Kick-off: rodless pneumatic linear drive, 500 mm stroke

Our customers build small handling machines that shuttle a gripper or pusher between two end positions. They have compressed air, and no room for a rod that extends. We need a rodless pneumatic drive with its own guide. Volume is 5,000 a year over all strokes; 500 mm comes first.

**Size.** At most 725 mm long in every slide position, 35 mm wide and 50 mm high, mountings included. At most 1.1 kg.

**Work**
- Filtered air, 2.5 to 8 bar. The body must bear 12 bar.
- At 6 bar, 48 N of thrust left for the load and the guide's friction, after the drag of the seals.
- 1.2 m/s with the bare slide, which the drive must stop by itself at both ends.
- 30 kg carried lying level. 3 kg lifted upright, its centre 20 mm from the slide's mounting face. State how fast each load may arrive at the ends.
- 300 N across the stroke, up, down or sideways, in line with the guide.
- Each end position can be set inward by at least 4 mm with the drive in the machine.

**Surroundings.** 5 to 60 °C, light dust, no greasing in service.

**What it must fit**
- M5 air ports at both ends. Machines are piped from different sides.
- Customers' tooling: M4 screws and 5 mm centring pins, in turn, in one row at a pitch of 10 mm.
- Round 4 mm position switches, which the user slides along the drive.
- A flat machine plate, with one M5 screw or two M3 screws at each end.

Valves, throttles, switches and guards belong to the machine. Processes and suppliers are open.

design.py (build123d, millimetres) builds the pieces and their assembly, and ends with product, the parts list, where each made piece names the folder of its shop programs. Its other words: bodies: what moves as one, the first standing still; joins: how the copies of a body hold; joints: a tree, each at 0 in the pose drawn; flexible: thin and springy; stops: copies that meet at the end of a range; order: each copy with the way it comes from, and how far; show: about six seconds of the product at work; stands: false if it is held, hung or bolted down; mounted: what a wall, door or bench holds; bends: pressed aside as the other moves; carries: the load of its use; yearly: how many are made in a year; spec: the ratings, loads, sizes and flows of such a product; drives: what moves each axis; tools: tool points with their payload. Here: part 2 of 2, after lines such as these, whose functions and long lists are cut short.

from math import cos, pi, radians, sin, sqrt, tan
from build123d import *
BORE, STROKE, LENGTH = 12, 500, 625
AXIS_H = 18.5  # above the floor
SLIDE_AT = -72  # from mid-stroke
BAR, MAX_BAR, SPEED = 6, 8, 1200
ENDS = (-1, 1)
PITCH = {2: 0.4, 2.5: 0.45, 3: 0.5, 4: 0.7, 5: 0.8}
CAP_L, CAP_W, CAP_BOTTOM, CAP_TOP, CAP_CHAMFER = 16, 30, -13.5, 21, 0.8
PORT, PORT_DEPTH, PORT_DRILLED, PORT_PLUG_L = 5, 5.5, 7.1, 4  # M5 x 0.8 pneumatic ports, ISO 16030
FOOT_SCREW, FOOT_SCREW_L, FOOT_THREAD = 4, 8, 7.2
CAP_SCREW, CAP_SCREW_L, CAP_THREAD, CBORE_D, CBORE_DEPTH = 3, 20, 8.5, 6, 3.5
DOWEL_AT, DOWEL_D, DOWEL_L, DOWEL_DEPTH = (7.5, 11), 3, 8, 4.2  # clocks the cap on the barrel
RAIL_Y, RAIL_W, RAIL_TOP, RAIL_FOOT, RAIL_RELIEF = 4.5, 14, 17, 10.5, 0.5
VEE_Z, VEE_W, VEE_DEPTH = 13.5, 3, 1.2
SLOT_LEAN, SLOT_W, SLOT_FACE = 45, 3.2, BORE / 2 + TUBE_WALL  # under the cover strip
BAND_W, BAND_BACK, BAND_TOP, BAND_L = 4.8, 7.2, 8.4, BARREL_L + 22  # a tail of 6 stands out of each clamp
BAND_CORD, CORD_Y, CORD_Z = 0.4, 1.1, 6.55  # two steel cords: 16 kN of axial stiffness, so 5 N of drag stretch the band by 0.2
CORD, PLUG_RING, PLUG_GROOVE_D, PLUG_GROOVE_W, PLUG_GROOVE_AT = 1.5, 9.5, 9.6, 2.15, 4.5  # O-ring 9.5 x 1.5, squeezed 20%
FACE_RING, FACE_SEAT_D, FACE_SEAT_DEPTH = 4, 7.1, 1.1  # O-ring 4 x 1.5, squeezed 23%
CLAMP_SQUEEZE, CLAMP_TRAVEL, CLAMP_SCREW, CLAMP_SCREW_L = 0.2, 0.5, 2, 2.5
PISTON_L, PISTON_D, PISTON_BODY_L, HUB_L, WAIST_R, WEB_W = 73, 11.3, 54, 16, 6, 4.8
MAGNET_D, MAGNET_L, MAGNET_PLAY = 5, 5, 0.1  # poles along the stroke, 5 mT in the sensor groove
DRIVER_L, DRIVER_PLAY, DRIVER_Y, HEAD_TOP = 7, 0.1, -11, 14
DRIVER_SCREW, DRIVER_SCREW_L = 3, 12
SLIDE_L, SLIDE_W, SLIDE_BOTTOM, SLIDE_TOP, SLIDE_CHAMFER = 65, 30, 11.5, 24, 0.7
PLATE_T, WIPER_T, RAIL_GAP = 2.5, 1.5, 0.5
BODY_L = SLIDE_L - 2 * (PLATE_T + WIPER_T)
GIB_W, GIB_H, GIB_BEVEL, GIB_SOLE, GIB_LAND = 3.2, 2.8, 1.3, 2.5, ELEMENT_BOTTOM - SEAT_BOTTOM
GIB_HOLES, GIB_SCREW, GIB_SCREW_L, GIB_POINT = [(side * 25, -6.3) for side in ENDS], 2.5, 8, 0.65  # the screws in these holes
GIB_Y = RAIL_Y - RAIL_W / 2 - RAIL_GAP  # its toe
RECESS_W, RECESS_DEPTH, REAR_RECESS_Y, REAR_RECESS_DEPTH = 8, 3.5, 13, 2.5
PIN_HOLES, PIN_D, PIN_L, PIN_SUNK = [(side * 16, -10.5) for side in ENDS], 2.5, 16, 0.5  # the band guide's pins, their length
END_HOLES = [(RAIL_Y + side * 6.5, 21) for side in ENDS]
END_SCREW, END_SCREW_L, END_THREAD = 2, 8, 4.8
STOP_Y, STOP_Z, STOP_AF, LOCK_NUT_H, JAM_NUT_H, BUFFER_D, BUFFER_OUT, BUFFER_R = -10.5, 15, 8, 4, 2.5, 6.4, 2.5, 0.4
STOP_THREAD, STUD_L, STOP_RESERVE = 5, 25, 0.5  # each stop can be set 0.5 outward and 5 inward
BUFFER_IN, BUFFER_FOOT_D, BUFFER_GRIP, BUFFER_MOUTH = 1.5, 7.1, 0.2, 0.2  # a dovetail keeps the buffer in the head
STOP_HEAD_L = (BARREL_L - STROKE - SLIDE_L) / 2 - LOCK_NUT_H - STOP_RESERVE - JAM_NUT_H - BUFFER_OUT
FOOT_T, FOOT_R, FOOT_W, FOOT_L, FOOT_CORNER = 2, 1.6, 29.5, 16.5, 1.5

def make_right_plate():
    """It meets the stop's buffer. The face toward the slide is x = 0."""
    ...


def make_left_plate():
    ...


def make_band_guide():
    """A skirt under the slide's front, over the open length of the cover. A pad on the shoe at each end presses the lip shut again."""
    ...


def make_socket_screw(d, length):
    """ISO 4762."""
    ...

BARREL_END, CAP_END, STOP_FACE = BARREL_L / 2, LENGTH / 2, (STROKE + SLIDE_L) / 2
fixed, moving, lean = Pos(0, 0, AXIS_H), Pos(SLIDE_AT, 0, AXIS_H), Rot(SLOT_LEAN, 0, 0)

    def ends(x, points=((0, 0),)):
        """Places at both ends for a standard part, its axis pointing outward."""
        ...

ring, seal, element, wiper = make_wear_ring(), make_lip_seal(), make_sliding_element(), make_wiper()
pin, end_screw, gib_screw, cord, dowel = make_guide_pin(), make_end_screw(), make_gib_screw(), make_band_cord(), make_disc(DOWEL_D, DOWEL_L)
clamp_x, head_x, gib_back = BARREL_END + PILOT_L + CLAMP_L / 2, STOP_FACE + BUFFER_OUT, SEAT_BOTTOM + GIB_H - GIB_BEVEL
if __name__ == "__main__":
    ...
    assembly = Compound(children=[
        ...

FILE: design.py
        *[moving * Pos(x, y, gib_back + y + GIB_POINT / 2 + GIB_W - GIB_Y) * gib_screw for x, y in GIB_HOLES],  # Gib screw
        *[moving * Pos(s * (BODY_L + WIPER_T) / 2, 0, 0) * wiper for s in ENDS],  # Wiper
        moving * Pos(PLATE_T - SLIDE_L / 2, 0, 0) * make_left_plate(),  # Left plate-1
        moving * Pos(SLIDE_L / 2 - PLATE_T, 0, 0) * make_right_plate(),  # Right plate-1
        *[moving * place * end_screw for place in ends(SLIDE_L / 2, END_HOLES)],  # End screw
        *[moving * Pos(x, y, SLIDE_TOP - PIN_SUNK - PIN_L) * pin for x, y in PIN_HOLES],  # Guide pin
        moving * make_band_guide(),  # Band guide-1
        moving * Pos(0, DRIVER_Y, SLIDE_TOP - RECESS_DEPTH) * make_socket_screw(DRIVER_SCREW, DRIVER_SCREW_L),  # Driver screw-1
    ])


def copies(name, *numbers):
    return [f"{name}-{n}" for n in numbers]


def made(folder, material, finish, **more):
    return {"folder": folder, "material": material, "finish": finish, **more}


def stop_thread(start, end):
    return [{"male": False, "d": STOP_THREAD, "pitch": PITCH[STOP_THREAD], "from": start, "to": end}]


def put(names, way, travel):
    return {"put": names, "from": way, "travel": travel}


def end_steps(n, side, name):
    """Closes one end of the barrel."""
    out, back, cap = [side, 0, 0], [-side, 0, 0], f"{name} cap-1"
    return [
        {"group": f"plug {n}", "steps": [{"put": [f"Bore plug-{n}"]}, put([f"Plug O-ring-{n}"], back, 8), put([f"Face O-ring-{n}"], out, 4)]},
        put([f"@plug {n}"], out, 25),
        {"put": [f"Band clamp-{n}"], "path": [[CLAMP_TRAVEL * a for a in ALONG_SLOT], [15 * side, 0, 0]]},
        put([f"Clamp screw-{n}"], [-a for a in ALONG_SLOT], 10),
        {"group": f"stop {n}", "steps": [
            {"put": [f"Stop head-{n}"]},
            put([f"Buffer-{n}"], back, 6),
            put([f"Stop stud-{n}"], out, 10),
            put([f"Jam nut-{n}"], out, STUD_L),
            put([f"Lock nut-{n}"], out, STUD_L),
        ]},
        {"group": f"cap {n}", "steps": [
            {"put": [cap]},
            put([f"Port plug-{n}"], [0, -1, 0], 8),
            put([f"Port plug-{n + 2}"], out, 8),
            put([f"@stop {n}"], back, STUD_L),
        ]},
        put([f"@cap {n}"], out, 30),
        put(copies("Cap screw", 3 * n - 2, 3 * n - 1, 3 * n), out, 30),
        put([f"Foot-{n}"], out, 10),  # both feet are tightened standing on one flat plate
        put(copies("Foot screw", 2 * n - 1, 2 * n), out, 20),
    ]


def air_way(side):
    """From the open port in a cap's rear face to the chamber before the piston."""
    port = [side * (CAP_END - CAP_L / 2), CAP_W / 2 - 1, AXIS_H]
    return {"of": "air", "bar": MAX_BAR, "in": port, "out": [SLIDE_AT + side * (PISTON_L / 2 + 5), 0, AXIS_H], "bore": 2.5}


ALONG_SLOT = [0, -sin(radians(SLOT_LEAN)), cos(radians(SLOT_LEAN))]
LEFT, RIGHT, UP, DOWN = [-1, 0, 0], [1, 0, 0], [0, 0, 1], [0, 0, -1]
TO_LEFT, TO_RIGHT = -STROKE / 2 - SLIDE_AT, STROKE / 2 - SLIDE_AT
THRUST = 0.1 * pi * BORE**2 / 4  # newtons a bar

# Supply: filtered air at 2.5 to 8 bar, 0.4 litre of free air a stroke at 6 bar, through the M5 port in each cap's rear face.
# Valve, throttles, dump valve, switches and the guard over the slide's way belong to the machine: the drive has no cable and no board.
product = {
    "name": "Rodless pneumatic linear drive, 12 mm bore, 500 mm stroke",
    "yearly": 5000,  # this bore in all strokes
    "pieces": {
        "Barrel": made("barrel", "aluminium 6063-T6", "anodised aluminium"),
        "Sealing band": made("sealing_band", "TPU", "black plastic"),
        "Cover strip": made("cover_strip", "TPU", "black plastic"),
        "Left cap": made("left_cap", "aluminium 6061-T6", "anodised aluminium", threads=stop_thread([0, STOP_Y, STOP_Z], [-CAP_L, STOP_Y, STOP_Z])),
        "Right cap": made("right_cap", "aluminium 6061-T6", "anodised aluminium", threads=stop_thread([0, STOP_Y, STOP_Z], [CAP_L, STOP_Y, STOP_Z])),
        "Bore plug": made("bore_plug", "aluminium 6061-T6", "aluminium"),
        "Band clamp": made("band_clamp", "sintered steel", "blackened steel"),  # like the driver of FL-4405, which hardens
        "Stop head": made("stop_head", "free-cutting steel 11SMnPb30", "zinc steel", threads=stop_thread([BUFFER_IN, 0, 0], [STOP_HEAD_L, 0, 0])),
        "Buffer": made("buffer", "rubber NBR", "black rubber"),
        "Foot": made("foot", "structural steel S355", "zinc steel"),  # the cold-forming grade S355MC
        "Piston": made("piston", "aluminium 6061-T6", "anodised aluminium"),
        "Band diverter": made("band_diverter", "acetal (POM)", "black plastic"),
        "Wear ring": made("wear_ring", "acetal (POM)", "black plastic", flexible=True),
        "Lip seal": made("lip_seal", "TPU", "#c8a850 plastic"),
        "Driver": made("driver", "sintered steel", "blackened steel"),
        "Slide": made("slide", "aluminium 6061-T6", "anodised aluminium"),
        "Sliding element": made("sliding_element", "acetal (POM)", "white plastic"),
        "Gib": made("gib", "brass C360", "brass"),
        "Wiper": made("wiper", "TPU", "#b8b6ae plastic"),
        "Left plate": made("left_plate", "sintered stainless steel", "stainless steel"),
        "Right plate": made("right_plate", "sintered stainless steel", "stainless steel"),
        "Band guide": made("band_guide", "acetal (POM)", "black plastic"),
        "Band cord": {"bought": f"stainless wire rope 7 x 7, {BAND_CORD} mm", "material": "stainless steel 304", "finish": "stainless steel", "flexible": True},
        "Cap dowel": {"bought": f"ISO2338 {DOWEL_D}x{DOWEL_L}"},
        "Plug O-ring": {"bought": f"ORING {PLUG_RING}x{CORD}", "material": "rubber NBR"},
        "Face O-ring": {"bought": f"ORING {FACE_RING}x{CORD}", "material": "rubber NBR"},
        # Clamp, cap, end, gib and driver screws go in with threadlocker.
        "Clamp screw": {"bought": f"ISO4026 M{CLAMP_SCREW}x{CLAMP_SCREW_L}"},  # 0.1 N m
        "Cap screw": {"bought": f"ISO4762 M{CAP_SCREW}x{CAP_SCREW_L}", "finish": "zinc steel"},
        "Port plug": {"bought": f"ISO4026 M{PORT}x{PORT_PLUG_L}", "finish": "steel"},  # with thread sealant
        "Stop stud": {"bought": f"ISO4026 M{STOP_THREAD}x{STUD_L}", "finish": "zinc steel"},
        "Lock nut": {"bought": f"hexagon nut DIN 934 M{STOP_THREAD}", "material": "steel", "finish": "zinc steel", "threads": stop_thread([0, 0, 0], [0, 0, LOCK_NUT_H])},
        "Jam nut": {"bought": f"ISO4035 M{STOP_THREAD}", "finish": "zinc steel"},
        "Foot screw": {"bought": f"ISO4762 M{FOOT_SCREW}x{FOOT_SCREW_L}", "finish": "zinc steel"},
        "Magnet": {"bought": f"MAGNET {MAGNET_D}x{MAGNET_L}"},
        "End screw": {"bought": f"ISO10642 M{END_SCREW}x{END_SCREW_L}", "finish": "zinc steel"},  # 0.05 N m, on the soft wiper
        "Gib screw": {
            "bought": f"cone point set screw ISO 4027 M{GIB_SCREW} x {GIB_SCREW_L}", "material": "steel", "finish": "blackened steel",
            "threads": [{"male": True, "d": GIB_SCREW, "pitch": PITCH[GIB_SCREW], "from": [0, 0, GIB_SCREW_L], "to": [0, 0, (GIB_SCREW - GIB_POINT) / 2]}],
        },
        "Guide pin": {"bought": f"grooved pin ISO 8740 {PIN_D} x {PIN_L}", "material": "steel", "finish": "zinc steel"},
        "Driver screw": {"bought": f"ISO4762 M{DRIVER_SCREW}x{DRIVER_SCREW_L}", "finish": "zinc steel"},
    },
    "bodies": {
        "frame": ["Barrel-1"],
        "slide": [
            "Slide-1", "Piston-1", "Magnet-1", "Band diverter-1", "Driver-1", "Driver screw-1", "Gib-1", "Band guide-1", "Left plate-1", "Right plate-1", *copies("End screw", 1, 2, 3, 4),
            *[copy for name in ("Wear ring", "Lip seal", "Sliding element", "Gib screw", "Wiper", "Guide pin") for copy in copies(name, 1, 2)],
        ],
    },
    "joins": [
        ["Sealing band-1", "Barrel-1", "snap"],
        *[[f"Band cord-{n}", "Sealing band-1", "overmould"] for n in (1, 2)],
        ["Cover strip-1", "Barrel-1", "snap"],
        *[[f"Cap dowel-{n}", "Barrel-1", "press"] for n in (1, 2)],
        *[[f"Buffer-{n}", f"Stop head-{n}", "press"] for n in (1, 2)],
        *[[f"Wear ring-{n}", "Piston-1", "snap"] for n in (1, 2)],
        ["Magnet-1", "Piston-1", "glue"],
        *[[f"Guide pin-{n}", holder, "press"] for n in (1, 2) for holder in ("Slide-1", "Band guide-1")],
    ],
    "joints": [{"name": "stroke", "type": "slide", "on": "frame", "moves": "slide", "at": [SLIDE_AT, RAIL_Y, AXIS_H + VEE_Z], "axis": RIGHT, "range": [TO_LEFT, TO_RIGHT]}],
    "stops": [
        {"joint": "stroke", "at": TO_LEFT, "between": ["Left plate-1", "Buffer-1"]},
        {"joint": "stroke", "at": TO_RIGHT, "between": ["Right plate-1", "Buffer-2"]},
    ],
    # The band dips under the driver's fork and the cover's lip stands open round its neck, wherever the slide is; both are drawn straight
    "bends": [[strip, mover] for strip in ("Sealing band-1", "Cover strip-1") for mover in ("Band diverter-1", "Driver-1")],
    # The piston's thrust at 6 and at 8 bar, as cylinders are rated; seals, band, cover and wipers take about 12 N of it.
    "drives": [{"joint": "stroke", "by": ["Barrel-1", "Piston-1"], "rated": round(BAR * THRUST), "peak": round(MAX_BAR * THRUST), "speed": SPEED, "brake": False}],
    # Bore, band, rail and grease pockets are greased for life (lithium soap, NLGI 1), so the guide's friction is 0.1.
    # Lying level, 30 kg then take 30 + 12 = 42 N of the 68; upright, 3.5 kg at 20 from the slide's top take 55 N.
    # The rubber stops take 0.07 J, so the exhaust throttles are set for the load to arrive at no more than:
    # bare slide 1200 mm/s, 0.5 kg 490, 1 kg 360, 3.5 kg 200, 30 kg 65. Faster loads need shock absorbers in the machine.
    "tools": [{"on": "Slide-1", "at": [SLIDE_AT, RAIL_Y, AXIS_H + SLIDE_TOP], "payload_kg": 30}],
    "carries": [{"on": ["Slide-1"], "newtons": 300}],
    "order": [
        {"put": ["Barrel-1"]},
        put(["Cap dowel-1"], LEFT, DOWEL_L), put(["Cap dowel-2"], RIGHT, DOWEL_L),
        put(["Cover strip-1"], ALONG_SLOT, 5),
        {"group": "slide", "steps": [
            {"put": ["Slide-1"]},
            put(copies("Guide pin", 1, 2), UP, 20),
            put(["Wiper-1"], LEFT, 5), put(["Left plate-1"], LEFT, 5), put(copies("End screw", 1, 2), LEFT, 12),
            put(["Gib-1"], RIGHT, SLIDE_L),
            put(copies("Sliding element", 1, 2), RIGHT, SLIDE_L),
            put(["Wiper-2"], RIGHT, 5), put(["Right plate-1"], RIGHT, 5), put(copies("End screw", 3, 4), RIGHT, 12),
            put(["Driver-1"], DOWN, 10), put(["Driver screw-1"], UP, 15),
            {"put": ["Band guide-1"], "path": [[0, 0, -5], [0, -20, 0]]},
        ]},
        {"group": "band", "steps": [{"put": ["Sealing band-1"]}, put(copies("Band cord", 1, 2), RIGHT, BAND_L)]},  # one piece from the extruder
        # The band is laid into the piston's open channel, the diverter presses it down, and the fork goes over both.
        {"group": "runner", "steps": [
            {"put": ["Piston-1"]},
            put(["Magnet-1"], RIGHT, 8),
            put(["Wear ring-1"], LEFT, 12), put(["Lip seal-1"], LEFT, 8),
            put(["Wear ring-2"], RIGHT, 12), put(["Lip seal-2"], RIGHT, 8),
            put(["@band"], ALONG_SLOT, 12),
            put(["Band diverter-1"], ALONG_SLOT, 12),
            put(["@slide"], ALONG_SLOT, 15),
        ]},
        # The band's long end is drawn ahead through the greased bore, and a tapered sleeve leads the seals in.
        # The diverter's toe enters the slot's open end under the cover's lip, and the wear rings seat the band.
        put(["@runner"], LEFT, LENGTH),
        put(copies("Gib screw", 1, 2), UP, 15),  # turned in until the slide drags, then back by a quarter turn
        *end_steps(1, -1, "Left"),
        *end_steps(2, 1, "Right"),
    ],
    "show": [
        {"move": {"stroke": TO_RIGHT}, "seconds": 1.2},
        {"move": {"stroke": TO_LEFT}, "seconds": 1.5},
        {"move": {"stroke": TO_RIGHT}, "seconds": 1.5},
        {"move": {"stroke": 0}, "seconds": 1.5},
    ],
    "stands": False,
    "mounted": copies("Foot", 1, 2),
    "spec": {
        "size": [LENGTH + 2 * FOOT_L, CAP_W, AXIS_H + SLIDE_TOP],
        "grams": 980,
        "mates": [["Left cap-1", "M5"], ["Right cap-1", "M5"], ["Slide-1", "M4"]],
        "work": [{"drive": "stroke", "by": "fluid", "out": "stroke", "travel": STROKE, "newtons": 48, "rated": round(BAR * THRUST)}],
        "loads": [{"in": "Barrel-1", "bar": 1.5 * MAX_BAR}],
        "flows": [air_way(side) for side in ENDS],
    },
}
